Hand-over note: visit to a catalogue supplier of handling equipment for feed mills, seed stores and small packing shops

**What they want.** A hand-guided, air-powered manipulator arm on a trolley. One person uses it to pick up sacks, swing them across and stack them. Their customers still lift by hand and are losing people to bad backs. They expect to sell 300 a year at a middling price. Their buyers compare it with a plain hoist, so cost matters.

**The work**
- Sacks of 25 to 50 kg, paper or woven, 300 to 400 mm wide.
- 50 kg at 3 m reach from the machine's centre.
- Take a sack lying on a pallet deck 150 mm high. Set one down with its underside at 1.5 m.
- Serve an arc of at least 220°.
- About one sack a minute, all shift.
- No more than 50 N of hand force to keep a full sack swinging.

**The place**
- Roof beams at 3.2 m.
- Dusty, with no electric supply at the stations.
- Shop air at 7 bar, about 275 l/min, through an ISO 6150 B 1/4 coupling.
- Floors fall up to 1 in 50. The arm must not wander when let go.
- It moves between stations by hand, so no more than 220 kg. The base stays within 1.2 × 1.4 m.
- Customers will let us drill their concrete, but nothing may stand proud once the machine has gone.

**Safety**
- If the air fails or a hose bursts, the sack stays up and stays held.
- Calling for release with a sack in the air must not drop it.
- It will be assessed to EN 14238.

Service is by the customer's own fitter, with ordinary tools and parts from a dealer.

The designer's answer:

**What 50 kg at 3 m does to a light trolley**

I start with the moment. I allow 32 kg for gripper and hoist, so about 82 kg hangs at 3 m. With the arm's own weight, that puts about 3.05 kN m on the machine's vertical axis.

On free casters 910 mm apart, the hanging 82 kg would need 82 × 2.55 / 0.455 = 460 kg of machine on the centre line. The limit is 220 kg, so ballast is out. Outriggers long enough to help would lie where the pallets go.

I anchor the trolley instead. Each corner plate has an ear with a 22 hole, over an M16 socket set flush in the floor. A stud goes down through the ear, with a nut under and over it. The studs stand on 766 × 866, 1.16 m across the diagonal. The worst one sees 3.05 / 1.16 = 2.6 kN plus a quarter of the weight, about 3.2 kN. The nuts also level the deck, which the sloping floor needs anyway. Studs, nuts and sockets are not in the model yet, and the sockets' hold in the customer's concrete must be worked out.

**Reaching in as well as out**

A single 3 m jib sweeps a circle and cannot reach a sack nearer in without a travelling trolley on it. I use two links: an inner arm of 1,350, then a frame and boom of 1,715 on a vertical elbow pin. At one sack a minute a person can swing both by hand, so neither vertical axis is powered.

For height, a level boom with one long hoist is simplest. It needs about 1.42 m of stroke and hangs 355 longer than its stroke when drawn in. With the gripper's edge at 1.6 m, its hook would be near 3.4 m, above the roof beams. So I split the lift. The boom tilts from 32° below level to 19° above, which moves its tip 1,200, and a hoist of 500 stroke hangs from it.

The boom cylinder pushes from below, 700 out from the pivot. Its lever is shortest at the top, 293 mm, where the load asks about 1.12 kN m / 0.293 = 3.8 kN. Bore 100 at 6 bar gives 4.71 kN; bore 80 gives 3.0 kN and would stall. Weight lowers the boom, so one side of the piston only breathes. The hoist, bore 63 with a 20 rod, pulls 1,680 N against about 800 N.

At the cylinder's lug the boom carries 0.57 kN m. A 40 × 50 × 3 tube in S355 sees about 85 MPa there.

**Two joints that carry moment**

The shoulder could be a hub on a spindle alone. Its two taper bearings sit 73 apart, so each would take 3.05 / 0.073 = 42 kN, and the spindle's 55 seat would see 187 MPa. I let the arm lean on the column instead. A post drops from the beam to two steel rollers, 60° apart, that run on the column about 330 below the hub's bearings. With the arm straight, each takes 9.2 / (2 cos 30°) = 5.3 kN. With the elbow bent, one roller carries alone, an estimated 7.6 kN still to be tested. The spindle then takes 825 N m, which is 51 MPa.

The column is a 165 × 4 pipe at 38 MPa. Its top 320 is thicker tube, turned true as the rollers' track. Eccentric nuts set the rollers to it.

The elbow carries 1.48 kN m. A 35 pin held only at its top would see 350 MPa, the yield of S355. So a stay ties the pin's lower end to the frame's post. Rail and stay are 219 apart and share the moment as a 6.8 kN couple, which bends the pin with under 100 MPa. The nut's preload and the notch at the pin's shoulder come on top and are still to be worked out. The stay's M12 bolt sits in oversize holes and holds by friction, so drawing it up does not strain the frame. At 0.15 on two bare faces that asks 6.8 / 0.3 = 23 kN of preload, which an 8.8 bolt gives; the faces must be masked from paint.

Against wandering, three disc springs press a lining on the hub with 2,500 N, for 30 N m of drag. Wave washers give 15 N m at the elbow. Fully loaded and stretched out, 30 N m holds a tilt of about 1 in 100, so levelling is part of setting up.

**Holding a sack, and refusing to drop it**

Suction cups leak on dusty woven sacks and let go when the air does. I use two hinged jaws, 465 wide, closed by one cylinder of bore 63 between two levers. A cross link makes them move alike. Open, they leave 463 between the gripping lips.

On a 400 sack each lip presses with about 820 N and the skirts tilt inward by 10°. At a friction of 0.3 they hold 2 × 820 × tan(10° + 17°), about 840 N, against 490. A friction grip should hold twice its load, so the jaw cylinder must go to bore 80, for 840 × (80 / 63)² = 1,350 N. It is too wide and too long for the present clamp, so housing and levers must be laid out anew round it and, with shafts and pillow blocks, worked out for 1.6 times the force. Narrower sacks are held better.

A pilot-operated check valve sits on each load-holding port, so a burst hose leaves load and grip where they are. For release I need to know whether a sack hangs. The clamp hangs from the hoist's foot on two springs set to 350 N, against its own 255. From about 10 kg it sinks, and at 4 mm it lands on a stop. A plunger valve reads that travel and pilots an interlock. With a sack hanging, "open" lowers the boom instead, and the jaws open once the weight is off.

**Making 300 a year**

At this volume I buy cylinders, bearings, valves and casters, and spend on weld jigs rather than dies. The structure is sawn tube, laser-cut plate and turned bosses, MIG-welded. Tubes are coped where they meet a boss. Bearing seats are bored after welding, and tapped holes that must line up are drilled in a jig after it. The tubes of arm, frame and boom are S355, as are the spindle, the hub and the elbow's pin and sleeve. The trolley, the column's pipe, the welded plates and the clamp's sheet and tube are S235.

Supply air runs in 10 tube up the back of the column, with slack loops at shoulder, elbow and tip. Branches are 8 and pilots 4.

The column bolts to the trolley, and the arm is lowered over the spindle. The upper cone, nut, seal and friction lid follow from above. Then come frame, stay, boom and cylinder. The clamp is built on a bench and hung on one pin, and the tubes are laid last. Elbow and boom pivot have grease nipples; the rollers run on sealed 6004 bearings.

**Check against the brief**

- 50 kg at 3 m: missed, except near the level boom, where the reach is 3,065. It falls to 2.99 m at the top of the boom's travel and to 2.85 m at the bottom, so a pallet on the floor has to stand closer. The inner arm must grow by 155, for 2.85 + 0.155 = 3.0 m at the bottom; rollers, column, studs and the folded trolley's balance on its casters must then be worked out again, with the heavier clamp.
- Pallet deck at 150: met on a level floor. The open jaws come down to 178. Where the floor falls 1 in 50, the deck lies 57 lower at 2.85 m and they stop 85 above it; if they miss a flat sack there, the hoist needs more stroke.
- Underside at 1.5 m: met. Closed on a 300 sack, the jaw edges rise to about 1,830, which leaves 330 for the sack to hang below them, or 270 where the floor rises 1 in 50.
- Sacks 300 to 400 wide: met for room, missed for grip, with 840 N against the 980 of twice a full sack. The larger jaw cylinder is then to be tested on real sacks.
- Arc: met, 246°.
- Roof: met, about 2.8 m with the boom up.
- Base: met, 1,085 × 1,185 with the casters turned outward.
- Mass: estimates run from 160 to 185 kg against 220, without the longer arm, heavier clamp and dampers; to be weighed with them.
- Hand force: the linings ask 10 N stretched out and under 40 N folded in. Seals and rollers are to be tested.
- Wandering: to be tested. The deck must first be levelled to well within 1 in 100, since the loaded column and arm lean a little too.
- Air: a full boom stroke takes 17.6 l of free air, so throttled to 4 s it draws 264 l/min. The hoist at 250 mm/s would draw 294 for two seconds, a little over the supply, so its throttle is set to 230 mm/s, for 270. Raised together, boom and hoist ask 264 + 270 = 534 and slow each other down. A cycle uses about 32 l, or 34 with the larger jaw cylinder. The pace is to be tested. For running all shift, the fatigue of the welds and the wear of the rollers' unhardened track must be worked out.
- Air failure and release: the circuit is laid out for both; to be tested. A load under about 12 kg reads as none.
- EN 14238: to be assessed.
- Clear floor: met, the sockets lie flush.
- No electric supply: met, there is no wire on it. The seals are to be tested in dust.
- Service: missed in part. The boom cylinder's foot eye and the jaw cylinder's rear fork are made to order, and the shoulder's slotted nut, sunk in the hub, needs a deep slotted socket, which comes with the machine; the buyer has yet to say whether that will do. Both mountings must give way to catalogue parts, with lugs and levers to suit.
- Cost: not costed; it must be priced against a plain hoist before release.

**A trolley that can still tip**

Three weak spots remain. Boom and hoist stand on shut-in air, so if a sack tears, the empty clamp springs up, by an estimated half a metre or more from mid-stroke. Only the throttles on the cylinders' breathing ports slow that, and the operator must keep his head clear. Oil dampers on boom and hoist must run freely at lifting speed and lock just above it, to be tested with a load cut loose. The hoist's must turn with the clamp and reach down through its hood. Unanchored, the trolley tips when the arm is unfolded, and only the operator's care prevents it. Trapped keys must free the transport locks only with all four studs screwed into the floor and their nuts locked on, and the studs only with the arm locked. Folded for rolling, the boom tip still stands about 1.06 m to one side, so the machine needs a wide aisle. The buyer must be asked how wide his customers' aisles are; if they are too narrow, the elbow must fold further.

None of these changes is in the model that follows. Its release waits for the keys, the dampers, the jaw cylinder, the longer arm, the catalogue mountings, and the sums, tests, assessment and price still open above.

design.py (build123d, millimetres) builds the pieces and their assembly, and ends with product, the parts list, where each made piece names the folder of its shop programs. Its other words: bodies: what moves as one, the first standing still; joins: how the copies of a body hold; joints: a tree, each at 0 in the pose drawn; flexible: thin and springy; stops: copies that meet at the end of a range; loops: pins that close a linkage; followers: pushed along until they touch; springs: their two ends; cables: drawn only; order: each copy with the way it comes from, and how far; show: about six seconds of the product at work; stands: false if it is held, hung or bolted down; mounted: what a wall, door or bench holds; in_place: wound, tied or threaded where it sits; carries: the load of its use; yearly: how many are made in a year; spec: the ratings, loads, sizes and flows of such a product; turn: leaves its place by turning; drives: what moves each axis; tools: tool points with their payload. Part 1 of 4:

FILE: design.py
"""Pneumatic sack-stacking manipulator on a trolley: 50 kg at 3 m."""
from math import acos, asin, atan2, cos, degrees, floor, hypot, radians, sin, sqrt, tan

from build123d import *


# ---------------------------------------------------------------- sizes
# Box sections are (wide, high, wall), threads (diameter, pitch), bearings and seals (bore, outside, width).
M4, M5, M6, M8, M10, M12, M16, M24 = (4, 0.7), (5, 0.8), (6, 1), (8, 1.25), (10, 1.5), (12, 1.75), (16, 2), (24, 3)
M12X1, M12F, M16F, M18F, M20F, M22F, M30F, M35F = (12, 1), (12, 1.25), (16, 1.5), (18, 1.5), (20, 1.5), (22, 1.5), (30, 1.5), (35, 1.5)
G1_8, G1_4, G3_8, G1_2 = (9.73, 0.907), (13.16, 1.337), (16.66, 1.337), (20.96, 1.814)  # ISO 228 pipe threads
CLEAR = {4: 4.5, 8: 9, 10: 11, 12: 13.5, 16: 18}  # ISO 273 clearance holes
SUNK_HEAD = 2.24  # ISO 10642 head, of its diameter
HEX = {8: (13, 5.3), 10: (16, 6.4), 12: (18, 7.5), 16: (24, 10)}  # ISO 4017 heads: across flats, high
LOCK_NUT = {10: (16, 8.4, 11.4), 12: (18, 10.8, 14.4), 16: (24, 14.8, 19.6), 24: (36, 21.5, 28.7)}  # ISO 7040: across flats, hexagon, overall
THIN_NUT = {12: (18, 6), 16: (24, 8), 20: (30, 10)}  # ISO 4035
WASHER = {10: (10.5, 20, 2), 12: (13, 24, 2.5), 16: (17, 30, 3), 24: (25, 44, 4)}  # ISO 7089
WELD_NUT, WELD_NUT_HOLE, WELD_NUT_COLLAR = (14, 6.5), 10.5, 0.9  # DIN 929 M8, centred by its collar
NIPPLE_L, NIPPLE_AF = 5.5, 7  # DIN 71412 A grease nipple, M6
PLAIN_BUSH = (16, 18, 20)  # ISO 3547 wrapped bush, lined with PTFE
LEAD = 1  # lead-in chamfer of bores and shaft ends
EDGE_BREAK = 0.3  # on cut edges that a hand meets, where the piece is too large to tumble; not drawn
PIN_PLAY = 0.05  # comes off each pin
PIN_SHORT = 0.5  # a pin's shoulder stays inside its cheek, so that the nut draws it snug
END_PLAY = 0.2
DRILL_POINT = 0.3  # of its diameter
RELIEF = 4  # width of a thread's relief
CORNER = 6  # of plates and their openings
CUP_TIGHT, ROLLER_TIGHT = 0.04, 0.01  # P7 and J7: each outer ring is held against a shoulder by its inner ring
CONE_PLAY = 0.02  # g6: the cones slide, so that their nut can set them
JOURNAL_PLAY = 0.04  # of turned journals in ball bearings

ARM_HEADING, FRAME_HEADING, BOOM_PITCH, CLAMP_HEADING = -83, -108, -29.5, 53
CASTER_HEADINGS = (75, 95, 260, 285)

# Trolley
TROLLEY_X, TROLLEY_Y = 950, 1050
RAIL = (40, 80, 2.5)
DECK_BEAM = RAIL
BAY = (TROLLEY_Y - 2 * RAIL[0] - 3 * DECK_BEAM[0]) / 4
BAY_PITCH = BAY + DECK_BEAM[0]
DECK_BEAM_L = TROLLEY_X - 2 * RAIL[0]
STRUT_X = 95
PUSH_TUBE, PUSH_W, PUSH_H = (25, 25, 1.5), 450, 770
CASTER_H, CASTER_INSET, CASTER_TRAIL = 148, 20, 25
CASTER_PLATE, CASTER_HOLES = (105, 85, 4), (80, 60)  # the usual top plate of a 125 caster
WHEEL_D, WHEEL_W, WHEEL_AXLE = 125, 40, 12
CORNER_T, CORNER_R = 12, 15
ANCHOR_AT, ANCHOR_R, ANCHOR_HOLE = -72, 28, 22  # an M16 stud goes down through this ear into a flush floor socket, within 3 mm
ANCHOR_WING = (-90, -30)  # on each side of the ear the plate runs on along the rail and is welded to it
DECK_Z = CASTER_H + CORNER_T + RAIL[1]
SEAT_T, SEAT_BORE = 15, 280

# Column
COLUMN_D, COLUMN_WALL, COLUMN_H = 165, 4, 1655
FLANGE_D, FLANGE_T = 370, 12
FLANGE_BORE = 150
FOOT_CIRCLE, FOOT_BOLTS = 320, 8
GUSSET_W, GUSSET_H, GUSSET_T, GUSSET_TOE, GUSSETS = 70, 220, 8, 4, 4
GUSSET_SNIPE = 8  # clears the column's foot weld
TRACK_L, TRACK_TUBE = 320, (170, 10)  # the column's head: thick tube, turned true for the rollers; its butt weld is dressed flush
TRACK_BORE = TRACK_TUBE[0] - 2 * TRACK_TUBE[1]
TRACK_SPIGOT, TRACK_SPIGOT_PLAY = 12, 2  # enters the raw pipe and backs the weld
CAP_T, CAP_SPIGOT_D, CAP_SPIGOT_L = 20, 153, 5  # the spigot centres the spindle on the track
DRAIN_D = 16  # under the drop post
COLUMN_Z = DECK_Z + SEAT_T + FLANGE_T
CAP_Z = COLUMN_Z + COLUMN_H
TRACK_Z = CAP_Z - CAP_T + CAP_SPIGOT_L
COLUMN_L = TRACK_Z - TRACK_L - COLUMN_Z
AIR_HEADING, AIR_Z, AIR_R, AIR_PORT_Z = 110, 1150, 155, -25  # air set behind the column
AIR_BRACKET_W, AIR_BRACKET_T, AIR_NECK_D, GUIDE_D = 60, 5, 31, 16  # the supply tube rises through grommets in the bracket and the stop tab

# Shoulder
SHOULDER_MID = -90  # the trolley's centre line
HUB_D, HUB_L, HUB_GAP = 90, 125, 10
HUB_SEATS, HUB_BORES = (43, 27), (62, 73)  # above and below
B30207, B32911 = (35, 72, 18.25, 17, 15, 1.5), (55, 80, 17, 17, 14, 1)  # ISO 355, with the widths of cone and cup and the cone's corner
HUB_SEAL_LOW, HUB_SEAL_TOP, HUB_SEAL_SUNK = (65, 80, 8), (30, 72, 10), 1  # DIN 3760
SPINDLE_NUT = (50, 11.3)  # self-locking bearing nut GUK 7
# With the elbow bent past 60 degrees one roller lifts, and the solid spindle takes up to 825 N m: 51 MPa at its lower seat.
SPINDLE_STUB, SPINDLE_STUB_L, SPINDLE_FLATS = 55, 28, 22
# The lid is keyed to the spindle, and its springs press a lining on the hub with 2,500 N: 30 N m of drag, 10 N at full reach.
LID_D, LID_T, LINING_T = 94, 6, 2
DISC_SPRING, DISC_FITTED, DISC_SPRINGS = (20.4, 40, 1.5), 1.85, 3  # DIN 2093 B 40, 2.65 high when free
LID_WASHER, LID_GUIDE_D, LID_THREAD_L = (13, 37, 3), 20, 22  # ISO 7093
LID_TOP = LINING_T + LID_T
ARM_Z = CAP_Z + HUB_GAP + HUB_L
CONE_TOP, CONE_LOW = -HUB_SEATS[0] + B30207[2], -HUB_L + HUB_SEATS[1] - B32911[2]
ROLLER_D, ROLLER_H, ROLLER_ANGLE, ROLLER_Z = 52, 42, 30, -423
ROLLER_R = (COLUMN_D + ROLLER_D) / 2
B6004, B6004_INNER, ROLLER_BORE, SHIM_T = (20, 42, 12), 27, 37, 2  # 6004-2RS, sealed and greased for life
ROLLER_PLATE_T, ROLLER_PLATE_EAR, ROLLER_PLATE_GAP, ROLLER_PLATE_R = 15, 24, 4, 10
ROLLER_WASHER, ROLLER_SHIMS = (21, 37, 4), 2  # EN 14399-6, and the shims between it and the lower bearing
ECCENTRIC_D, ECCENTRIC_L, ECCENTRIC_AF, ECCENTRIC_HEAD, ECCENTRIC_THROW = 28, 14, 36, 14, 1  # nuts that set the rollers to the track
AXLE_SEAT_L = 12  # the axle's plain shank goes so far into its nut; drawn up to 130 N m, it bends with the bearings' rings as one
ROLLER_PLATE_Z = ROLLER_Z - ROLLER_SHIMS * SHIM_T - ROLLER_WASHER[2]
HEAD_AF, HEAD_H = 30, 10  # hexagon heads of axles and pins

# Stops and transport locks
STOP_POST_D, STOP_POST_H = 28, 51
BUFFER_D, BUFFER_H, BUFFER_STRETCH = 50, 45, 1  # 300 N by hand gives 4 MPa on the shoulder's and 10 MPa on the elbow's
STOP_R, STOP_TAB_W, STOP_TAB_T, STOP_TAB_GUIDE = 110, 36, 15, 148  # behind the column, where the rollers meet it
STOP_TAB_Z = ROLLER_Z + ROLLER_H + 1 - STOP_POST_H - STOP_TAB_T
SHOULDER_SWING = 180 - ROLLER_ANGLE - degrees(acos((ROLLER_R ** 2 + STOP_R ** 2 - ((ROLLER_D + BUFFER_D) / 2) ** 2) / (2 * ROLLER_R * STOP_R)))
LOCK_PIN_D, LOCK_STROKE, LOCK_THREAD_L, LOCK_KNOB_D = 10, 10, 32, 25  # GN 717 indexing plunger, M16x1.5
LOCK_HOLE_D, LOCK_GAP, LOCK_EAR_R = 10.5, 2, 16
SHOULDER_LOCK_R, LOCK_TAB_T = 70, 12  # its pin drops into the cap with the arm on the centre line
ELBOW_LOCK = (74, -10)  # its pin rises into the top rail with the elbow folded

# Inner arm: z from the top of the hub
ARM_L = 1350
BEAM, BEAM_TOP = (50, 100, 4), -5
DROP_POST, DROP_POST_X = (50, 80, 3), 135
DROP_POST_L = BEAM_TOP - BEAM[1] - ROLLER_PLATE_Z
BRACE, BRACE_ANGLE, BRACE_Z = (50, 30, 3), 12, -372
BRACE_X = DROP_POST_X + DROP_POST[1] / 2
BRACE_L = (ARM_L - BRACE_X) / cos(radians(BRACE_ANGLE))

# Elbow
ELBOW_SWING = 135  # each way
SLEEVE_D, SLEEVE_L, SLEEVE_BORE, SLEEVE_SEAT = 65, 150, 50, 22
B32907 = (35, 55, 14, 14, 11.5, 0.6)  # ISO 355; the pin has no step below its shoulder, where 50 kg gives 96 MPa
SLEEVE_SEAL = (45, 55, 7)  # DIN 3760
CONE_SPACER = (36, 42)  # faced to suit the sleeve, so that the nut clamps boss and cones hard
ELBOW_CONE = SLEEVE_SEAT - B32907[2]
ELBOW_HEAD_D, ELBOW_HEAD_Z = 50, (12, 66)
ELBOW_THREAD_L = 38
STAY_BOSS_L = 68
STAY_BOSS_Z = -SLEEVE_L + ELBOW_CONE - STAY_BOSS_L
FRICTION_WASHER, WAVE_PACK = (51, 63, 2), (51, 61, 5.5)  # eight DIN 42013 washers, nested: 7 high when free, 1,700 N as fitted
COLLAR_D, COLLAR_T, COLLAR_PILOT = 62, 2.5, 50.5  # the stay boss carries them
STOP_PAD_R, STOP_PAD_T = 19, 12

# Frame: x from the elbow, z as for the arm
TOP_RAIL, TOP_RAIL_Z = (50, 50, 4), 39
POST, POST_X, POST_Z = (60, 40, 3), 245, (-205, 244)
POST_BACK, POST_FRONT = POST_X - POST[1] / 2, POST_X + POST[1] / 2
POST_CAP_T = 3
DIAGONAL, DIAGONAL_ANGLE, DIAGONAL_X = (50, 30, 2.5), 42, 52
DIAGONAL_L = (POST_BACK - DIAGONAL_X) / cos(radians(DIAGONAL_ANGLE))
STAY, STAY_Z, STAY_NOSE = (30, 40, 3), -180, 15
STAY_BUSH_BORE, STAY_BUSH_D, STAY_BUSH_L = 15, 25, 53.5  # an M12 bolt finds its place within 2 mm, then holds the stay's 7 kN by friction
STAY_NOTCH = (33, 49)
PIVOT, PIVOT_D = (315, 228), 20
CHEEK_T, CHEEK_R, CHEEK_HEEL, CHEEK_DROP = 8, 28, 234, 42
FOOT_PIN, CYLINDER_PIN_D = (288, -170), 20
LUG_T, LUG_GAP, LUG_R, LUG_BASE = 6, 26, 21, 60

# Boom: x from the pivot
BOOM, BOOM_L, BOOM_NOSE, BOOM_NOSE_R = (40, 50, 3), 1400, 25, 20
BOSS_D, BOSS_L = 50, 54
BOSS_NIPPLE = -120  # between the bushes, reached from below
PIVOT_SLEEVE_D = 28  # the cheeks are welded up on it and the pin clamps it; the boom turns on it with 1 mm of end play
BUSH_D, BUSH_L, BUSH_FLANGE_D, BUSH_FLANGE_T, BUSH_TIGHT = 35, 22, 44, 2.5, 0.08
BUSH_BORE = PIVOT_SLEEVE_D + 0.05  # it closes to size when the bush is pressed in
BOOM_LUG = (700, -54)
TIP_PIN_D, TIP_NOTCH = 16, (32, 90)
TIP_SPACER_D, TIP_END_PLAY = 21, 1
BOOM_TIES, BEAM_TIES = (250, 650, 1150), (350, 1050)

# Hoist's rod end: an eye on the tip pin and a fork on the rod, joined by a cross pin, so that the clamp leans away from a push.
# 300 N on the handle leans it 46 degrees at most, and bends the rod with 70 MPa.
TIP_EYE_R, TIP_EYE_W, TIP_EYE_FILLET = 16, PLAIN_BUSH[2], 2  # inside the boom
TIP_TONGUE, KNUCKLE_DROP = 10, 30  # the cross pin lies just under the boom's side walls
TIP_FORK_D, TIP_FORK_L, TIP_FORK_HEX = 23.5, 38, (24, 12)  # its length from the cross pin; across flats, high
TIP_FORK_NOSE, TIP_FORK_CHAMFER, TIP_FORK_ROOT = 12, 4, 11  # from the cross pin
TIP_SWING, TIP_LEAN = (-75.5, 74.5), 55

# Cylinders, SC series: bore, stroke, cap square, cap thickness, length without stroke, rod, tie rod square, ...
BOOM_CYL = dict(bore=100, stroke=320, side=110, cap=32, body=112, rod=25, ties=84, tie=M10, boss=(45, 20), out=75, thread=M20F, thread_l=40, port=G1_2)
HOIST_CYL = dict(bore=63, stroke=500, side=75, cap=27, body=96, rod=20, ties=56, tie=M8, boss=(38, 15), out=57, thread=M16F, thread_l=32, port=G3_8)
BARREL_WALL, CAP_SPIGOT, TIE_NUT_L = 3, 5, 20
FOOT_EYE = (35, 25, 10)  # pin to cap, wide, plate
ROD_END = (77, 25, 50, 30)  # PHS 20: pin to end, wide, eye, screwed on
JAW_CYL = dict(bore=63, stroke=100, side=75.5, body=49, rod=16, out=8, thread=M12F, thread_l=22, port_at=10)  # ISO 21287
CLEVIS = (48, 24, 12.4, 24)  # DIN 71752: pin to end, square, gap, pin to root of the gap
JAW_FOOT, CLEVIS_PIN_D = 27, 12

# Clamp: origin on the hoist's axis at the top of the hood, the operator at -y
HOUSING_W, HOUSING_D, HOUSING_H = 325, 330, 180
HOOD_TOP, HOOD_LIP = 230, 92
SIDE_T, SIDE_R, SIDE_LIP = 4, 5, 22
SIDE_LIP_Z = (-168, -98)
SIDE_FOOT, SIDE_FOOT_L = 42, 306  # carries the pillow blocks
HOOD_T, HOOD_R, HOOD_W = 2, 2, 316
HOOD_TAB = (90, 62)  # takes the handle's bolts
HOOD_HOLE, HOOD_SLOT_Z, HOOD_SLOTS = 80, -22, (56, 84)  # the rear slot is wider
HOOD_GROMMET, HOOD_GROMMET_D = (62, -40), 34
HOOD_WINDOW = (-64, -24, 62)  # from x, to x, from y: the jaws' bleed button rides in it, in reach from above
HOIST_SEAT, HOIST_SEAT_FILLET = (296, 70, 8), 15
HANDLE_D, HANDLE_WALL, HANDLE_R = 20, 1.5, 50
HANDLE_Y, HANDLE_Z = (-225, 45), (-76, 166)
CROSSBAR_D, CROSSBAR_WALL, CROSSBAR_Z = 16, 1.5, 42
HANDLE_TAB, HANDLE_TAB_EDGE, HANDLE_BOLT_Y, HANDLE_BOLT_Z = (64, 56, 4), 14, 15, -45
HANDLE_X = HOUSING_W / 2 + HANDLE_TAB[2] + HANDLE_D / 2
PANEL_W, PANEL_T, PANEL_R, PANEL_Y, PANEL_LAP = 185, 3, 3, -145, 3
PANEL_Z = (CROSSBAR_Z - CROSSBAR_D / 2 - PANEL_T, HANDLE_Z[1] - HANDLE_D / 2)
LEVER_VALVES, PANEL_HOLE = ((-76, 130), (58, 130)), 22.5  # boom, jaws
KNOB_VALVE, INTERLOCK = (92, 83), (-31, 146)
KNOB_VALVE_HOLES = ((-21, 11), (-45, 0), (-21, -11))
INTERLOCK_HOLES = ((0, -6), (-9, -28), (9, -28))
STOP_BRACKET_R, STOP_BRACKET_L = 20, 19  # carries the stop button at the plate's top edge, under the palm just behind the handle

# Load switch: the clamp hangs from the hoist's foot on two springs, set to 350 N against its own 255.
# From 10 kg a sack draws it down, at 15 kg it lands on the guide sleeves, and the seat has left the load valve's plunger.
HOIST_FOOT_T, HOIST_FOOT_R, HOIST_FOOT_BORE, SWITCH_TRAVEL = 8, 12, 36, 4
GUIDE_Y, GUIDE_EAR_R, GUIDE_L, GUIDE_PLAY = 58, 20, 52, 0.1
GUIDE_SPIGOT_D, GUIDE_COLLAR_D, GUIDE_COLLAR_Z, GUIDE_SLEEVE_D = 24, 30, 14, 22.5  # the collar lifts the spring clear of the weld
GUIDE_WASHER, GUIDE_SCREW_L = (10.5, 30, 2.5), 80  # ISO 7093
LOAD_SPRING = dict(wire=3, outer=30, active_coils=5.5, free_length=65)  # 7.6 N/mm
LOAD_VALVE_AT, LOAD_VALVE_EAR_R, LOAD_VALVE_GAP = (56, -28), 14, 1  # screwed in until its nose is 1 off the seat, then locked
GUIDE_POST_L = GUIDE_L + SWITCH_TRAVEL
LOAD_SPRING_L = GUIDE_POST_L - GUIDE_COLLAR_Z

# Jaws: u outward from the shaft, v up
SHAFT_D, SHAFT_L, SHAFT_Y = 20, 312, 100
JOURNAL_L = 40  # turned for the pillow blocks
PILLOW = (100, 20, 28, 80, 9)  # KP004: long, wide, centre height, bolts, foot
PILLOW_X, SHAFT_Z = 140, -HOUSING_H + SIDE_T + PILLOW[2]
JAW_W, JAW_TOP_W, TONGUE_W, JAW_T, JAW_R = 465, 340, 180, 4, 5
JAW_FACES = ((91, 15), (100, 49), (100, 90))  # length and fall of tongue, slope and skirt
JAW_HEEL, JAW_SHOULDER = 12, 6
JAW_HOLE_D, JAW_HOLE_PITCH, JAW_HOLE_AT, JAW_HOLES = 50, 88, 51, (4, 5)
BEAD_D, BEAD_L = 10, 455  # rounded gripping lip inside the edge
JAW_SWING = 36
LEVER_T, LEVER_HUB_R, LEVER_EYE_R, LEVER_THROAT_R = 12, 20, 13, 10
LEVER_PIN, LEVER_THROAT, LEVER_BELLY = (19, 91.5), (33, 47), (62, 50)
LEVER_X = -(TONGUE_W + LEVER_T) / 2
FOLD_BAR = (30, 4, 400)  # welded all round across the inside of the lower fold, it makes a box that gathers the skirt's load
RIB_L, RIB_ROOT, RIB_TIP, RIB_SHORT = 76, 30, 6, 4  # lever and crank run on under the slope as ribs, over the bar's weld, and end on the bar
CRANK_R, CRANK_EYE_R = 30, 12
LINK_T, LINK_R, LINK_PIN_D, LINK_GRIP, LINK_SHIM = 10, 10, 10, 12, (10, 16, 1)  # ISO 7379 shoulder and DIN 988 shim: 1 mm of end play

# Valves and tubes
VALVE, VALVE_NECK, VALVE_PIVOT = (35, 22, 80), 14, 7  # across the ports, thick, long
LEVER_THROW, KNOB_THROW = 16, 45
VALVE_OUT, VALVE_IN = (-38, -56), (-29, -47, -65)  # ports A, B and R, P, S
KNOB_PORTS, INTERLOCK_ROW, PORT_EDGE = (-12, -30, -48, -66), (-12, -30, -48, -66, -84), 9  # A, B, R, P; and pilot, P, R, A, B
STOP_VALVE, STOP_IN_OUT, STOP_TRAVEL = (22, 30, 60), (-30, -48), 4
LOAD_VALVE, LOAD_NOSE_L, LOAD_PLUNGER_D = (16, 26, 30), 18, 5
JAW_CHECK_BODY, JAW_CHECK_OFFSET, BLEED_BUTTON = (25, 42, 22), -11, (12, 10)
BANJO_PITCH, ADAPTER_AF, ADAPTER_H, ADAPTER_L = 16, 14, 14, 14
REGULATOR_W, REGULATOR_H, BOWL_NECK, DUMP_L = 40, 40, 6, 60
SUPPLY, BRANCH, PILOT = 10, 8, 4
PORT_L, ELBOW_H, ELBOW_REACH, STRAIGHT_L = 7, 13, 20, 20
NEEDLE_D, NEEDLE_H, NEEDLE_TOP, NEEDLE_SLOT = 8, 6, 26, (1, 1.5)  # the setting screw of the boom's raising throttle


def polar(r, angle, about=(0, 0)):
    return (about[0] + r * cos(radians(angle)), about[1] + r * sin(radians(angle)))


def under(point, fall, along, deep):
    """So far along a falling face from a point on it, and so deep beneath it."""
    return polar(deep, -fall - 90, polar(along, -fall, point))


def chord(d, section):
    """How far from a boss's axis a coped tube is sawn: where its inner wall meets the boss."""
    return floor(10 * sqrt((d / 2) ** 2 - (section[0] / 2 - section[2]) ** 2)) / 10


CRANK_LEAN = degrees(asin(CRANK_R / SHAFT_Y))
CRANK_PINS = (polar(CRANK_R, 90 + CRANK_LEAN + JAW_SWING / 2), polar(CRANK_R, -90 - CRANK_LEAN + JAW_SWING / 2))
LINK_ENDS = ((-SHAFT_Y - CRANK_PINS[0][0], SHAFT_Z + CRANK_PINS[0][1]), (SHAFT_Y + CRANK_PINS[1][0], SHAFT_Z + CRANK_PINS[1][1]))
LINK_L = hypot(LINK_ENDS[1][0] - LINK_ENDS[0][0], LINK_ENDS[1][1] - LINK_ENDS[0][1])
JAW_LINE = [polar(-JAW_HEEL, -JAW_FACES[0][1], polar(SHAFT_D / 2 + JAW_T, 90 - JAW_FACES[0][1]))]  # the jaw's outer face
for _length, _fall in JAW_FACES:
    JAW_LINE.append(polar(_length, -_fall, JAW_LINE[-1]))
HOOD_FALL = degrees(atan2(HOOD_LIP, (HOUSING_D - HOOD_TOP) / 2))
HOOD_SLOPE = hypot(HOOD_LIP, (HOUSING_D - HOOD_TOP) / 2)
SLOPE_FALL, HALF_FOLD = JAW_FACES[1][1], (JAW_FACES[2][1] - JAW_FACES[1][1]) / 2
FOLD_FALL = SLOPE_FALL + HALF_FOLD
FOLD_AT = under(JAW_LINE[2], FOLD_FALL, 0, JAW_T / cos(radians(HALF_FOLD)) + FOLD_BAR[0] / 2 * tan(radians(HALF_FOLD)))  # the middle of the bar's back
LEVER_TOE = under(JAW_LINE[1], SLOPE_FALL, JAW_SHOULDER, 0)
RIB = [*[under(JAW_LINE[1], SLOPE_FALL, along, JAW_T) for along in (JAW_SHOULDER, RIB_L)], under(FOLD_AT, FOLD_FALL, -FOLD_BAR[0] / 2, FOLD_BAR[1]),
       *[under(FOLD_AT, FOLD_FALL, FOLD_BAR[0] / 2 - RIB_SHORT, FOLD_BAR[1] + deep) for deep in (0, RIB_TIP)], under(LEVER_TOE, SLOPE_FALL, 0, JAW_T + RIB_ROOT)]
ELBOW_BUFFER = (BUFFER_D + TOP_RAIL[0]) / 2 / sin(radians(ELBOW_SWING))
ELBOW_PLUNGER = polar(ELBOW_LOCK[1], 90 - ELBOW_SWING, polar(ELBOW_LOCK[0], -ELBOW_SWING))
RISER_R = AIR_R - REGULATOR_W / 2 - ELBOW_H
ROLLERS = [polar(ROLLER_R, side * ROLLER_ANGLE) for side in (1, -1)]
ECCENTRICS = [polar(ECCENTRIC_THROW, side * (ROLLER_ANGLE - 90), centre) for side, centre in zip((1, -1), ROLLERS)]
FOOT_HOLES = [polar(FOOT_CIRCLE / 2, (k + 0.5) * 360 / FOOT_BOLTS) for k in range(FOOT_BOLTS)]
QUARTERS = ((1, 1), (-1, 1), (-1, -1), (1, -1))
CASTER_BOLTS = [(sx * CASTER_HOLES[0] / 2, sy * CASTER_HOLES[1] / 2) for sx, sy in QUARTERS]
PILLOW_BOLTS = [side * SHAFT_Y + end * PILLOW[3] / 2 for side in (-1, 1) for end in (-1, 1)]
PANEL_SCREWS = [(valve[0] + x, valve[1] + z) for valve, holes in ((KNOB_VALVE, KNOB_VALVE_HOLES), (INTERLOCK, INTERLOCK_HOLES)) for x, z in holes]
UP, DOWN = (Align.CENTER, Align.CENTER, Align.MIN), (Align.CENTER, Align.CENTER, Align.MAX)


# ---------------------------------------------------------------- sketches and outlines that several pieces share
def box_section(section, x):
    """Cold-formed hollow section, EN 10219, across X at x."""
    wide, high, wall = section
    with BuildSketch(Plane.YZ.offset(x)) as sketch:
        RectangleRounded(wide, high, 2 * wall)
        RectangleRounded(wide - 2 * wall, high - 2 * wall, wall, mode=Mode.SUBTRACT)
    return sketch.sketch


def saw_plane(x, mitre=0, bevel=0):
    return Plane((x, 0, 0), z_dir=(1, -tan(radians(mitre)), -tan(radians(bevel))))


def half_section(outline):
    """(radius, z) points, to be revolved about Z."""
    with BuildSketch(Plane.XZ) as sketch:
        Polygon(*outline, align=None)
    return sketch.sketch


def lobes(*circles):
    """The outline of a band round circles (x, y, r), given anticlockwise."""
    corners = []
    for (x0, y0, r0), (x1, y1, r1) in zip(circles, circles[1:] + circles[:1]):
        normal = degrees(atan2(y1 - y0, x1 - x0) - acos((r0 - r1) / hypot(x1 - x0, y1 - y0)))
        corners.append((polar(r0, normal, (x0, y0)), polar(r1, normal, (x1, y1)), normal))
    with BuildSketch() as sketch:
        with BuildLine():
            for (start, end, normal), (after, _, next_normal), (x, y, r) in zip(corners, corners[1:] + corners[:1], circles[1:] + circles[:1]):
                Line(start, end)
                if r:
                    ThreePointArc(end, polar(r, normal + (next_normal - normal) % 360 / 2, (x, y)), after)
        make_face()
    return sketch.sketch


def folded(plane, outer, thickness, radius):
    """The section of a folded sheet: its outer face runs clockwise through the points."""
    with BuildSketch(plane) as sketch:
        with BuildLine():
            FilletPolyline(*outer, radius=radius + thickness)
            offset(amount=thickness, side=Side.RIGHT)
        make_face()
    return sketch.sketch


def mouths(part, d):
    """The edges of the holes of that diameter."""
    return part.edges().filter_by(GeomType.CIRCLE).filter_by(lambda edge: abs(2 * edge.radius - d) < 1e-6)


def ring_outline(bore, outside, z0, z1, lead=LEAD / 2):
    r, R = bore / 2, outside / 2
    return [(r + lead, z0), (R - lead, z0), (R, z0 + lead), (R, z1 - lead), (R - lead, z1), (r + lead, z1), (r, z1 - lead), (r, z0 + lead)]


def housing_outline(outside, length, bores, seats, depths):
    """A bearing housing that hangs from z = 0, with a seat in each end; each pair is (above, below)."""
    R, (r0, r1), (s0, s1), (top, low) = outside / 2, [d / 2 for d in bores], [d / 2 for d in seats], depths
    return [(s1 + LEAD, -length), (R - LEAD, -length), (R, LEAD - length), (R, -LEAD), (R - LEAD, 0), (s0 + LEAD, 0), (s0, -LEAD), (s0, -top),
            (r0, -top), (r1, low - length), (s1, low - length), (s1, LEAD - length)]


def shoulder_edge(part, d, z):
    return mouths(part, d).filter_by_position(Axis.Z, z - 0.01, z + 0.01)


def threaded_end(thread, shoulder, length):
    """From the tip up to a shoulder: chamfer, thread and DIN 76 relief."""
    r, pitch = thread[0] / 2, thread[1]
    root, tip = r - 0.75 * pitch, shoulder - length
    return [(0, tip), (root, tip), (r, tip + r - root), (r, shoulder - RELIEF), (root, shoulder - RELIEF), (root, shoulder)]


def hex_head(af, high):
    """Outline of a hexagon head on z = 0, up to the axis; a hexagon prism trims it."""
    corner = af / 2 / cos(radians(30)) + 0.1
    return [(corner, 0), (corner, high - (corner - af / 2 + 0.5) * tan(radians(30))), (af / 2 - 0.5, high), (0, high)]


def hexagon(af, z=0):
    with BuildSketch(Plane.XY.offset(z)) as sketch:
        RegularPolygon(af / 2, 6, major_radius=False)
    return sketch.sketch


def pin_outline(d, grip, thread, af):
    r, shoulder = (d - PIN_PLAY) / 2, PIN_SHORT - grip
    length = round(PIN_SHORT + WASHER[thread[0]][2] + LOCK_NUT[thread[0]][2] + thread[1])
    return [*threaded_end(thread, shoulder, length), (r - LEAD / 2, shoulder), (r, shoulder + LEAD / 2), (r, 0), *hex_head(af, af / 3)]


# ---------------------------------------------------------------- trolley
def rail(length):
    with BuildPart() as part:
        extrude(box_section(RAIL, 0), amount=length / 2 + 1, both=True)
        split(bisect_by=saw_plane(-(length - RAIL[0]) / 2, mitre=45), keep=Keep.TOP)
        split(bisect_by=saw_plane((length - RAIL[0]) / 2, mitre=-45), keep=Keep.BOTTOM)
    return part.part


def make_end_rail():
    return rail(TROLLEY_X)


def make_side_rail():
    return rail(TROLLEY_Y)


def make_deck_beam():
    with BuildPart() as part:
        extrude(box_section(DECK_BEAM, 0), amount=DECK_BEAM_L / 2, both=True)
    return part.part


def make_deck_strut():
    with BuildPart() as part:
        extrude(box_section(DECK_BEAM, 0), amount=BAY / 2, both=True)
    return part.part


def make_push_post():
    with BuildPart() as part:
        extrude(box_section(PUSH_TUBE, 0), amount=PUSH_H + 1)
        split(bisect_by=saw_plane(PUSH_H - PUSH_TUBE[0] / 2, mitre=-45), keep=Keep.BOTTOM)
    return part.part


def make_push_bar():
    with BuildPart() as part:
        extrude(box_section(PUSH_TUBE, 0), amount=PUSH_W / 2 + PUSH_TUBE[0], both=True)
        split(bisect_by=saw_plane(-PUSH_W / 2, mitre=45), keep=Keep.TOP)
        split(bisect_by=saw_plane(PUSH_W / 2, mitre=-45), keep=Keep.BOTTOM)
    return part.part


def make_corner_plate():
    a, b, c, d = [(*hole, CORNER_R) for hole in CASTER_BOLTS]
    along, beside = ANCHOR_WING
    ear = [(along, beside, CORNER_R), (ANCHOR_AT, ANCHOR_AT, ANCHOR_R), (beside, along, CORNER_R)]
    with BuildPart() as part:
        extrude(lobes(a, b, *ear, d), amount=CORNER_T / 2, both=True)
        with Locations(*CASTER_BOLTS):
            Hole(M10[0] / 2)
        with Locations((ANCHOR_AT, ANCHOR_AT)):
            Hole(ANCHOR_HOLE / 2)
    return part.part


def make_column_seat():
    with BuildPart() as part:
        Cylinder(FLANGE_D / 2, SEAT_T, align=UP)
        Hole(SEAT_BORE / 2)
        with Locations(*FOOT_HOLES):
            Hole(M16[0] / 2)
    return part.part


# ---------------------------------------------------------------- column
def make_foot_flange():
    with BuildPart() as part:
        Cylinder(FLANGE_D / 2, FLANGE_T, align=UP)
        Hole(FLANGE_BORE / 2)
        with Locations(*FOOT_HOLES):
            Hole(CLEAR[16] / 2)
    return part.part


def make_column():
    with BuildPart() as part:
        with BuildSketch():
            Circle(COLUMN_D / 2)
            Circle(COLUMN_D / 2 - COLUMN_WALL, mode=Mode.SUBTRACT)
        extrude(amount=COLUMN_L)
    return part.part


def make_gusset():
    with BuildPart() as part:
        with BuildSketch():
            Polygon((GUSSET_SNIPE, 0), (GUSSET_W, 0), (GUSSET_W, GUSSET_TOE), (GUSSET_TOE, GUSSET_H), (0, GUSSET_H), (0, GUSSET_SNIPE), align=None)
        extrude(amount=GUSSET_T)
    return part.part


TRACK_SPIGOT_R, TRACK_FOOT, TRACK_REGISTER = (COLUMN_D - TRACK_SPIGOT_PLAY) / 2 - COLUMN_WALL, -TRACK_L - TRACK_SPIGOT, -CAP_SPIGOT_L - 1
TRACK_OUTLINE = [(TRACK_BORE / 2, TRACK_FOOT), (TRACK_SPIGOT_R - LEAD, TRACK_FOOT), (TRACK_SPIGOT_R, TRACK_FOOT + LEAD), (TRACK_SPIGOT_R, -TRACK_L), (COLUMN_D / 2, -TRACK_L),
                 (COLUMN_D / 2, 0), (CAP_SPIGOT_D / 2 + LEAD, 0), (CAP_SPIGOT_D / 2, -LEAD), (CAP_SPIGOT_D / 2, TRACK_REGISTER), (TRACK_BORE / 2, TRACK_REGISTER)]
CAP_SPIGOT_R, CAP_BORE_R = (CAP_SPIGOT_D - PIN_PLAY) / 2, SPINDLE_STUB / 2
CAP_OUTLINE = [(CAP_BORE_R, -CAP_T), (CAP_SPIGOT_R - LEAD, -CAP_T), (CAP_SPIGOT_R, LEAD - CAP_T), (CAP_SPIGOT_R, CAP_SPIGOT_L - CAP_T), (COLUMN_D / 2, CAP_SPIGOT_L - CAP_T),
               (COLUMN_D / 2, -LEAD), (COLUMN_D / 2 - LEAD, 0), (CAP_BORE_R + LEAD, 0), (CAP_BORE_R, -LEAD)]


def make_column_head():
    with BuildPart() as part:
        revolve(half_section(TRACK_OUTLINE), Axis.Z)
    return part.part


def make_column_cap():
    """Its top on z = 0; +X points to the back of the trolley."""
    with BuildPart() as part:
        revolve(half_section(CAP_OUTLINE), Axis.Z)
        with Locations((SHOULDER_LOCK_R, 0)):
            Hole(LOCK_HOLE_D / 2, LOCK_STROKE)
        with Locations((SHOULDER_LOCK_R, 0, -LOCK_STROKE)):
            Cone(0, LOCK_HOLE_D / 2, DRILL_POINT * LOCK_HOLE_D, align=DOWN, mode=Mode.SUBTRACT)
    return part.part


def make_stop_tab():
    with BuildPart() as part:
        extrude(lobes((0, 0, STOP_TAB_W / 2), (STOP_TAB_GUIDE, 0, STOP_TAB_W / 2)), amount=STOP_TAB_T)
        Hole(COLUMN_D / 2)
        with Locations((STOP_TAB_GUIDE, 0)):
            Hole(GUIDE_D / 2)
    return part.part


def make_stop_post():
    with BuildPart() as part:
        Cylinder(STOP_POST_D / 2, STOP_POST_H, align=UP)
    return part.part


SPINDLE_COLLAR = -HUB_L - HUB_GAP
SPINDLE_FOOT, SPINDLE_NOSE, SPINDLE_TOP = SPINDLE_COLLAR - SPINDLE_STUB_L, LID_TOP - 1, LID_TOP + DISC_SPRINGS * DISC_FITTED
SPINDLE_THREAD = (CONE_TOP + 1, CONE_TOP + SPINDLE_NUT[1] + 2)
SPINDLE_ROOT, SPINDLE_RELIEF = M35F[0] / 2 - 0.75 * M35F[1], SPINDLE_THREAD[0] - 2 * M35F[1]
SPINDLE_SEATS, SPINDLE_STUB_R = (B30207[0] - CONE_PLAY, B32911[0] - CONE_PLAY), (SPINDLE_STUB - PIN_PLAY) / 2
SPINDLE_TAPER = (CONE_LOW + B32911[3] + 3, CONE_TOP - B30207[3] - 6)
SPINDLE_OUTSIDE = [
    (SPINDLE_STUB_R - LEAD, SPINDLE_FOOT), (SPINDLE_STUB_R, SPINDLE_FOOT + LEAD), (SPINDLE_STUB_R, SPINDLE_COLLAR),
    (HUB_SEAL_LOW[0] / 2, SPINDLE_COLLAR), (HUB_SEAL_LOW[0] / 2, CONE_LOW - LEAD), (HUB_SEAL_LOW[0] / 2 - LEAD, CONE_LOW),
    (SPINDLE_SEATS[1] / 2, CONE_LOW), (SPINDLE_SEATS[1] / 2, SPINDLE_TAPER[0]), (SPINDLE_SEATS[0] / 2, SPINDLE_TAPER[1]),
    (SPINDLE_SEATS[0] / 2, SPINDLE_RELIEF), (SPINDLE_ROOT, SPINDLE_RELIEF), (SPINDLE_ROOT, SPINDLE_THREAD[0]),
    (M35F[0] / 2, SPINDLE_THREAD[0]), (M35F[0] / 2, SPINDLE_THREAD[1] - LEAD), (M35F[0] / 2 - LEAD, SPINDLE_THREAD[1]),
    (HUB_SEAL_TOP[0] / 2, SPINDLE_THREAD[1]), (HUB_SEAL_TOP[0] / 2, SPINDLE_NOSE - LEAD), (HUB_SEAL_TOP[0] / 2 - LEAD, SPINDLE_NOSE),
    (LID_GUIDE_D / 2, SPINDLE_NOSE), (LID_GUIDE_D / 2, SPINDLE_TOP - LEAD / 2), (LID_GUIDE_D / 2 - LEAD / 2, SPINDLE_TOP)]
LID_CORE_D, LID_CORE_L = 10.2, LID_THREAD_L + 2 * M12[1]


def make_spindle():
    with BuildPart() as part:
        revolve(half_section([(0, SPINDLE_FOOT), *SPINDLE_OUTSIDE, (0, SPINDLE_TOP)]), Axis.Z)
        fillet(shoulder_edge(part, SPINDLE_SEATS[1], CONE_LOW), B32911[5])
        with Locations((0, 0, -HUB_SEAL_SUNK)), GridLocations(0, SPINDLE_FLATS + HUB_SEAL_TOP[0], 1, 2):
            Box(HUB_SEAL_TOP[0], HUB_SEAL_TOP[0], SPINDLE_TOP, align=UP, mode=Mode.SUBTRACT)
        with Locations((0, 0, SPINDLE_TOP)):
            Hole(M12[0] / 2, LID_THREAD_L)
            Hole(LID_CORE_D / 2, LID_CORE_L)
    return part.part


def keyed_disc(d, thickness):
    with BuildPart() as part:
        Cylinder(d / 2, thickness, align=UP)
        with BuildSketch():
            Circle((HUB_SEAL_TOP[0] + 2 * END_PLAY) / 2)
            Rectangle(d, SPINDLE_FLATS + END_PLAY, mode=Mode.INTERSECT)
        extrude(amount=thickness, mode=Mode.SUBTRACT)
    return part.part


def make_hub_lid():
    return keyed_disc(LID_D, LID_T)


def make_hub_lining():
    return keyed_disc(HUB_D, LINING_T)


def make_air_bracket():
    with BuildPart() as part:
        extrude(lobes((0, 0, AIR_BRACKET_W / 2), (AIR_R, 0, AIR_BRACKET_W / 2)), amount=AIR_BRACKET_T)
        Hole(COLUMN_D / 2)
        with Locations((AIR_R, 0)):
            Hole(AIR_NECK_D / 2)
        with Locations((RISER_R, 0)):
            Hole(GUIDE_D / 2)
    return part.part


# ---------------------------------------------------------------- inner arm
HUB_SEAT_DS = (B30207[1] - CUP_TIGHT, B32911[1] - CUP_TIGHT)
HUB_OUTLINE = housing_outline(HUB_D, HUB_L, HUB_BORES, HUB_SEAT_DS, HUB_SEATS)
SLEEVE_OUTLINE = housing_outline(SLEEVE_D, SLEEVE_L, [SLEEVE_BORE] * 2, [B32907[1] - CUP_TIGHT] * 2, [SLEEVE_SEAT] * 2)
ROLLER_OUTLINE = housing_outline(ROLLER_D, ROLLER_H, [ROLLER_BORE] * 2, [B6004[1] - ROLLER_TIGHT] * 2, [B6004[2]] * 2)
ROLLER_SPACER_L = ROLLER_H - 2 * B6004[2]
ROLLER_SPACER_OUTLINE = ring_outline(B6004[0] + 0.5, B6004_INNER - 1, 0, ROLLER_SPACER_L)
AXLE_L = ROLLER_H + (1 + ROLLER_SHIMS) * SHIM_T + ROLLER_WASHER[2] + ROLLER_PLATE_T + ECCENTRIC_HEAD
AXLE_THREAD_L, AXLE_R = ECCENTRIC_L + ECCENTRIC_HEAD - AXLE_SEAT_L + 2, (B6004[0] - JOURNAL_PLAY) / 2
AXLE_SHOULDER = AXLE_THREAD_L - AXLE_L
AXLE_OUTLINE = [*threaded_end(M18F, AXLE_SHOULDER, AXLE_THREAD_L), (AXLE_R - LEAD / 2, AXLE_SHOULDER), (AXLE_R, AXLE_SHOULDER + LEAD / 2), (AXLE_R, -SHIM_T),
                (B6004_INNER / 2 - 0.5, -SHIM_T), (B6004_INNER / 2 - 0.5, 0), *hex_head(HEAD_AF, HEAD_H)]
ECCENTRIC_R = (ECCENTRIC_D - PIN_PLAY) / 2
ECCENTRIC_OUTLINE = [(0, -ECCENTRIC_L), (ECCENTRIC_R - LEAD / 2, -ECCENTRIC_L), (ECCENTRIC_R, LEAD / 2 - ECCENTRIC_L), (ECCENTRIC_R, 0), *hex_head(ECCENTRIC_AF, ECCENTRIC_HEAD)]
BEAM_ENDS = (chord(HUB_D, BEAM), ARM_L - chord(SLEEVE_D, BEAM))
BRACE_END = BRACE_L - chord(SLEEVE_D, BRACE) / cos(radians(BRACE_ANGLE))
BRACE_COPE_D, BRACE_COPE_DEEP = SLEEVE_D + 1, 2 * BRACE[2] + 1
BRACE_COPES = [BRACE_L + z * tan(radians(BRACE_ANGLE)) - 2 * END_PLAY for z in (BRACE[1] / 2 - BRACE[2], -BRACE[1] / 2)]


def make_hub():
    with BuildPart() as part:
        revolve(half_section(HUB_OUTLINE), Axis.Z)
    return part.part


def make_elbow_sleeve():
    with BuildPart() as part:
        revolve(half_section(SLEEVE_OUTLINE), Axis.Z)
        with Locations(Plane.YZ.shift_origin((0, 0, -SLEEVE_L / 2))):
            Cylinder(M6[0] / 2, SLEEVE_D, align=UP, mode=Mode.SUBTRACT)
    return part.part


def make_beam():
    with BuildPart() as part:
        extrude(box_section(BEAM, BEAM_ENDS[0]), amount=BEAM_ENDS[1] - BEAM_ENDS[0])
        Hole(HUB_D / 2)
        with Locations((ARM_L, 0)):
            Hole(SLEEVE_D / 2)
    return part.part


def make_drop_post():
    with BuildPart() as part:
        extrude(box_section(DROP_POST, 0), amount=DROP_POST_L)
    return part.part


def make_brace():
    with BuildPart() as part:
        extrude(box_section(BRACE, -BRACE[1]), amount=BRACE_L + BRACE[1])
        split(bisect_by=saw_plane(0, bevel=BRACE_ANGLE), keep=Keep.TOP)
        split(bisect_by=saw_plane(BRACE_END, bevel=BRACE_ANGLE), keep=Keep.BOTTOM)
        for x, side in zip(BRACE_COPES, (1, -1)):  # each wall is coped square, where the sleeve crosses it
            with Locations((x, 0, side * BRACE[1] / 2)):
                Cylinder(BRACE_COPE_D / 2, 2 * BRACE_COPE_DEEP, mode=Mode.SUBTRACT)
    return part.part


def make_roller_plate():
    nose = [(BRACE_X, side * DROP_POST[0] / 2, ROLLER_PLATE_R) for side in (-1, 1)]
    with BuildPart() as part:
        extrude(lobes((*ROLLERS[0], ROLLER_PLATE_EAR), (*ROLLERS[1], ROLLER_PLATE_EAR), *nose), amount=ROLLER_PLATE_T)
        Hole(COLUMN_D / 2 + ROLLER_PLATE_GAP)
        with Locations(*ECCENTRICS):
            Hole(ECCENTRIC_D / 2)
        with Locations((DROP_POST_X, 0)):
            Hole(DRAIN_D / 2)
    return part.part


def make_lock_tab():
    with BuildPart() as part:
        extrude(lobes((0, 0, LOCK_EAR_R), (SHOULDER_LOCK_R, 0, LOCK_EAR_R)), amount=LOCK_TAB_T)
        Hole(HUB_D / 2)
        with Locations((SHOULDER_LOCK_R, 0)):
            Hole(M16F[0] / 2)
    return part.part


def make_stop_pad():
    """About the elbow's axis; its ear carries the lock."""
    with BuildPart() as part:
        extrude(lobes((-ELBOW_BUFFER + STOP_PAD_R / 2, 0, STOP_PAD_R), (-ELBOW_BUFFER - STOP_PAD_R, 0, STOP_PAD_R), (*ELBOW_PLUNGER, LOCK_EAR_R)), amount=STOP_PAD_T)
        with Locations(ELBOW_PLUNGER):
            Hole(M16F[0] / 2)
    return part.part


def make_roller():
    with BuildPart() as part:
        revolve(half_section(ROLLER_OUTLINE), Axis.Z)
    return part.part


def make_roller_spacer():
    with BuildPart() as part:
        revolve(half_section(ROLLER_SPACER_OUTLINE), Axis.Z)
    return part.part


def hex_pin(outline, af):
    with BuildPart() as part:
        revolve(half_section(outline), Axis.Z)
        extrude(hexagon(af), amount=-2 * outline[0][1], both=True, mode=Mode.INTERSECT)
    return part.part


def make_roller_axle():
    return hex_pin(AXLE_OUTLINE, HEAD_AF)


def make_eccentric_nut():
    with BuildPart() as part:
        revolve(half_section(ECCENTRIC_OUTLINE), Axis.Z)
        extrude(hexagon(ECCENTRIC_AF), amount=2 * ECCENTRIC_L, both=True, mode=Mode.INTERSECT)
        with Locations(Pos(ECCENTRIC_THROW, 0, -ECCENTRIC_L) * Rot(180, 0, 0)):
            CounterBoreHole(M18F[0] / 2, B6004[0] / 2, AXLE_SEAT_L)
    return part.part

# ---------------------------------------------------------------- frame
ELBOW_SHOULDER, ELBOW_SEAT_D = STAY_BOSS_Z + 2, B32907[0] - CONE_PLAY
ELBOW_PIN_OUTLINE = [
    *threaded_end(M24, ELBOW_SHOULDER, ELBOW_THREAD_L), (ELBOW_SEAT_D / 2 - LEAD, ELBOW_SHOULDER), (ELBOW_SEAT_D / 2, ELBOW_SHOULDER + LEAD), (ELBOW_SEAT_D / 2, -ELBOW_CONE),
    (SLEEVE_SEAL[0] / 2 - LEAD, -ELBOW_CONE), (SLEEVE_SEAL[0] / 2, LEAD - ELBOW_CONE), (SLEEVE_SEAL[0] / 2, ELBOW_HEAD_Z[0]),
    (ELBOW_HEAD_D / 2, ELBOW_HEAD_Z[0]), (ELBOW_HEAD_D / 2, ELBOW_HEAD_Z[1] - LEAD), (ELBOW_HEAD_D / 2 - LEAD, ELBOW_HEAD_Z[1]), (0, ELBOW_HEAD_Z[1])]
COLLAR_Z, PILOT_TOP = STAY_Z + STAY[1] / 2 - STAY_BOSS_Z, STAY_BOSS_L - ELBOW_CONE - 1
STAY_BOSS_OUTLINE = ring_outline(B32907[0], SLEEVE_SEAL[0], 0, STAY_BOSS_L)
STAY_BOSS_OUTLINE[3:3] = [(SLEEVE_SEAL[0] / 2, COLLAR_Z), (COLLAR_D / 2, COLLAR_Z), (COLLAR_D / 2, COLLAR_Z + COLLAR_T), (COLLAR_PILOT / 2, COLLAR_Z + COLLAR_T),
                          (COLLAR_PILOT / 2, PILOT_TOP), (SLEEVE_SEAL[0] / 2, PILOT_TOP)]
STAY_BUSH_OUTLINE = ring_outline(STAY_BUSH_BORE, STAY_BUSH_D, 0, STAY_BUSH_L)
CONE_SPACER_L = SLEEVE_L - 2 * SLEEVE_SEAT
CONE_SPACER_OUTLINE = ring_outline(*CONE_SPACER, 0, CONE_SPACER_L)
TOP_RAIL_START, STAY_START = chord(ELBOW_HEAD_D, TOP_RAIL), chord(SLEEVE_SEAL[0], STAY)
POST_L, POST_BOLT = POST_Z[1] - POST_Z[0], STAY_Z - POST_Z[0]
PIVOT_PIN_OUTLINE = pin_outline(PIVOT_D, POST[0] + 2 * CHEEK_T, M16, HEAD_AF)
PIVOT_SLEEVE_OUTLINE = ring_outline(PIVOT_D, PIVOT_SLEEVE_D - PIN_PLAY, 0, POST[0])
CYLINDER_PIN_OUTLINE = pin_outline(CYLINDER_PIN_D, LUG_GAP + 2 * LUG_T, M16, HEAD_AF)
SMALL_AF = 24
TIP_PIN_OUTLINE = pin_outline(TIP_PIN_D, BOOM[0], M12, SMALL_AF)


def make_elbow_pin():
    with BuildPart() as part:
        revolve(half_section(ELBOW_PIN_OUTLINE), Axis.Z)
        fillet(shoulder_edge(part, ELBOW_SEAT_D, -ELBOW_CONE), B32907[5])
    return part.part


def make_cone_spacer():
    with BuildPart() as part:
        revolve(half_section(CONE_SPACER_OUTLINE), Axis.Z)
    return part.part


def make_top_rail():
    with BuildPart() as part:
        extrude(box_section(TOP_RAIL, TOP_RAIL_START), amount=POST_BACK - TOP_RAIL_START)
        Hole(ELBOW_HEAD_D / 2)
        with Locations(ELBOW_LOCK):
            Cylinder(LOCK_HOLE_D / 2, TOP_RAIL[1], align=DOWN, mode=Mode.SUBTRACT)
    return part.part


def make_post():
    """Along X from its foot; +Z faces the elbow."""
    with BuildPart() as part:
        extrude(box_section(POST, 0), amount=POST_L)
        with BuildSketch(Plane.XY):
            RectangleRounded(2 * STAY_NOTCH[1], STAY_NOTCH[0], CORNER)
        extrude(amount=POST[1], mode=Mode.SUBTRACT)
        with Locations(Plane.XZ.shift_origin((POST_BOLT, 0, 0))):
            Hole(CLEAR[12] / 2)
    return part.part


def make_post_cap():
    with BuildPart() as part:
        with BuildSketch():
            RectangleRounded(POST[1] - POST[2], POST[0] - POST[2], 1.5 * POST[2])
        extrude(amount=POST_CAP_T)
    return part.part


def make_diagonal():
    with BuildPart() as part:
        extrude(box_section(DIAGONAL, -DIAGONAL[1]), amount=DIAGONAL_L + 2 * DIAGONAL[1])
        split(bisect_by=saw_plane(0, bevel=DIAGONAL_ANGLE - 90), keep=Keep.TOP)
        split(bisect_by=saw_plane(DIAGONAL_L, bevel=DIAGONAL_ANGLE), keep=Keep.BOTTOM)
    return part.part


def make_pivot_cheek():
    heel = CHEEK_HEEL - PIVOT[0]
    with BuildPart() as part:
        extrude(lobes((0, 0, CHEEK_R), (heel, POST_Z[1] - PIVOT[1] - POST[2], 0), (heel, -CHEEK_DROP, 0)), amount=CHEEK_T)
        Hole(PIVOT_D / 2)
        chamfer(mouths(part, PIVOT_D), LEAD / 2)
    return part.part


def lug(reach):
    """Its pin at the origin, its base at x = -reach."""
    with BuildPart() as part:
        extrude(lobes((0, 0, LUG_R), (-reach, LUG_BASE / 2, 0), (-reach, -LUG_BASE / 2, 0)), amount=LUG_T)
        Hole(CYLINDER_PIN_D / 2)
        chamfer(mouths(part, CYLINDER_PIN_D), LEAD / 2)
    return part.part


def make_post_lug():
    return lug(FOOT_PIN[0] - POST_FRONT)


def make_stay():
    with BuildPart() as part:
        extrude(box_section(STAY, STAY_START), amount=POST_X + STAY_NOSE - STAY_START)
        Hole(SLEEVE_SEAL[0] / 2)
        with Locations(Plane.XZ.shift_origin((POST_X, 0, 0))):
            Hole(STAY_BUSH_D / 2)
    return part.part


def make_stay_boss():
    with BuildPart() as part:
        revolve(half_section(STAY_BOSS_OUTLINE), Axis.Z)
    return part.part


def make_stay_bush():
    with BuildPart() as part:
        revolve(half_section(STAY_BUSH_OUTLINE), Axis.Z)
    return part.part


def make_friction_washer():
    with BuildPart() as part:
        Cylinder(FRICTION_WASHER[1] / 2, FRICTION_WASHER[2], align=UP)
        Hole(FRICTION_WASHER[0] / 2)
    return part.part


def make_pivot_pin():
    return hex_pin(PIVOT_PIN_OUTLINE, HEAD_AF)


def make_pivot_sleeve():
    with BuildPart() as part:
        revolve(half_section(PIVOT_SLEEVE_OUTLINE), Axis.Z)
    return part.part


def make_cylinder_pin():
    return hex_pin(CYLINDER_PIN_OUTLINE, HEAD_AF)


# ---------------------------------------------------------------- boom
BOOM_START, BOOM_END = chord(BOSS_D, (BOOM[1], BOOM[0], BOOM[2])), BOOM_L + BOOM_NOSE
BOSS_OUTLINE = ring_outline(BUSH_D, BOSS_D, 0, BOSS_L, LEAD)
BUSH_R = (BUSH_D + BUSH_TIGHT) / 2
BUSH_OUTLINE = [(BUSH_BORE / 2 + 0.5, -BUSH_L), (BUSH_R - 0.5, -BUSH_L), (BUSH_R, LEAD - BUSH_L), (BUSH_R, 0), (BUSH_FLANGE_D / 2, 0), (BUSH_FLANGE_D / 2, BUSH_FLANGE_T),
                (BUSH_BORE / 2 + 0.5, BUSH_FLANGE_T), (BUSH_BORE / 2, BUSH_FLANGE_T - 0.5), (BUSH_BORE / 2, 0.5 - BUSH_L)]
TIP_SPACER_L = (BOOM[0] - 2 * BOOM[2] - TIP_EYE_W - TIP_END_PLAY) / 2
TIP_SPACER_OUTLINE = ring_outline(TIP_PIN_D + 0.5, TIP_SPACER_D, 0, TIP_SPACER_L)
TIP_FORK_GAP, TIP_FORK_TAP_L = TIP_TONGUE + 2 * END_PLAY, TIP_FORK_L - TIP_FORK_ROOT
TIP_FORK_CORE_D, TIP_FORK_CORE_L = M16F[0] - M16F[1], TIP_FORK_TAP_L + 2 * M16F[1]
TIP_FORK_HEAD = [(r, TIP_FORK_HEX[1] - TIP_FORK_L - z) for r, z in hex_head(*TIP_FORK_HEX)]
TIP_FORK_OUTLINE = [(0, TIP_FORK_NOSE), (TIP_FORK_D / 2 - TIP_FORK_CHAMFER, TIP_FORK_NOSE), (TIP_FORK_D / 2, TIP_FORK_NOSE - TIP_FORK_CHAMFER),
                    (TIP_FORK_D / 2, TIP_FORK_HEAD[0][1]), *TIP_FORK_HEAD]


def make_boom():
    with BuildPart() as part:
        extrude(box_section(BOOM, BOOM_START), amount=BOOM_END - BOOM_START)
        with Locations(Plane.XZ):
            Hole(BOSS_D / 2)
            with Locations((BOOM_L, 0)):
                Hole(TIP_PIN_D / 2)
        chamfer(mouths(part, TIP_PIN_D).filter_by_position(Axis.Y, -BOOM[0], 1 - BOOM[0] / 2), LEAD / 2)
        with BuildSketch(Plane.XY):
            with Locations((BOOM_END, 0)):
                RectangleRounded(2 * TIP_NOTCH[1], TIP_NOTCH[0], CORNER)
        extrude(amount=-BOOM[1], mode=Mode.SUBTRACT)
        with BuildSketch(Plane.XZ):  # the side walls' lower corners are rounded
            with Locations((BOOM_END - BOOM_NOSE_R, BOOM_NOSE_R - BOOM[1] / 2)):
                Rectangle(BOOM[1], BOOM[1], align=(Align.MIN, Align.MAX))
                Circle(BOOM_NOSE_R, mode=Mode.SUBTRACT)
        extrude(amount=BOOM[0], both=True, mode=Mode.SUBTRACT)
    return part.part


def make_boom_boss():
    with BuildPart() as part:
        revolve(half_section(BOSS_OUTLINE), Axis.Z)
        with Locations(Pos(0, 0, BOSS_L / 2) * Rot(0, 0, BOSS_NIPPLE) * Rot(0, 90, 0)):
            Cylinder(M6[0] / 2, BOSS_D, align=UP, mode=Mode.SUBTRACT)
    return part.part


def make_boom_bush():
    with BuildPart() as part:
        revolve(half_section(BUSH_OUTLINE), Axis.Z)
    return part.part


def make_boom_lug():
    return lug(-BOOM_LUG[1] - BOOM[1] / 2)


def make_tip_pin():
    return hex_pin(TIP_PIN_OUTLINE, SMALL_AF)


def make_tip_spacer():
    with BuildPart() as part:
        revolve(half_section(TIP_SPACER_OUTLINE), Axis.Z)
    return part.part


def tip_eye_blank():
    """The eye about the tip pin, its tongue toward -Y."""
    with BuildSketch() as sketch:
        Circle(TIP_EYE_R)
        Rectangle(TIP_TONGUE, KNUCKLE_DROP + TIP_EYE_W / 2, align=(Align.CENTER, Align.MAX))
        fillet(sketch.vertices().filter_by_position(Axis.Y, -TIP_EYE_R, -TIP_EYE_R / 2), TIP_EYE_FILLET)
    return sketch.sketch
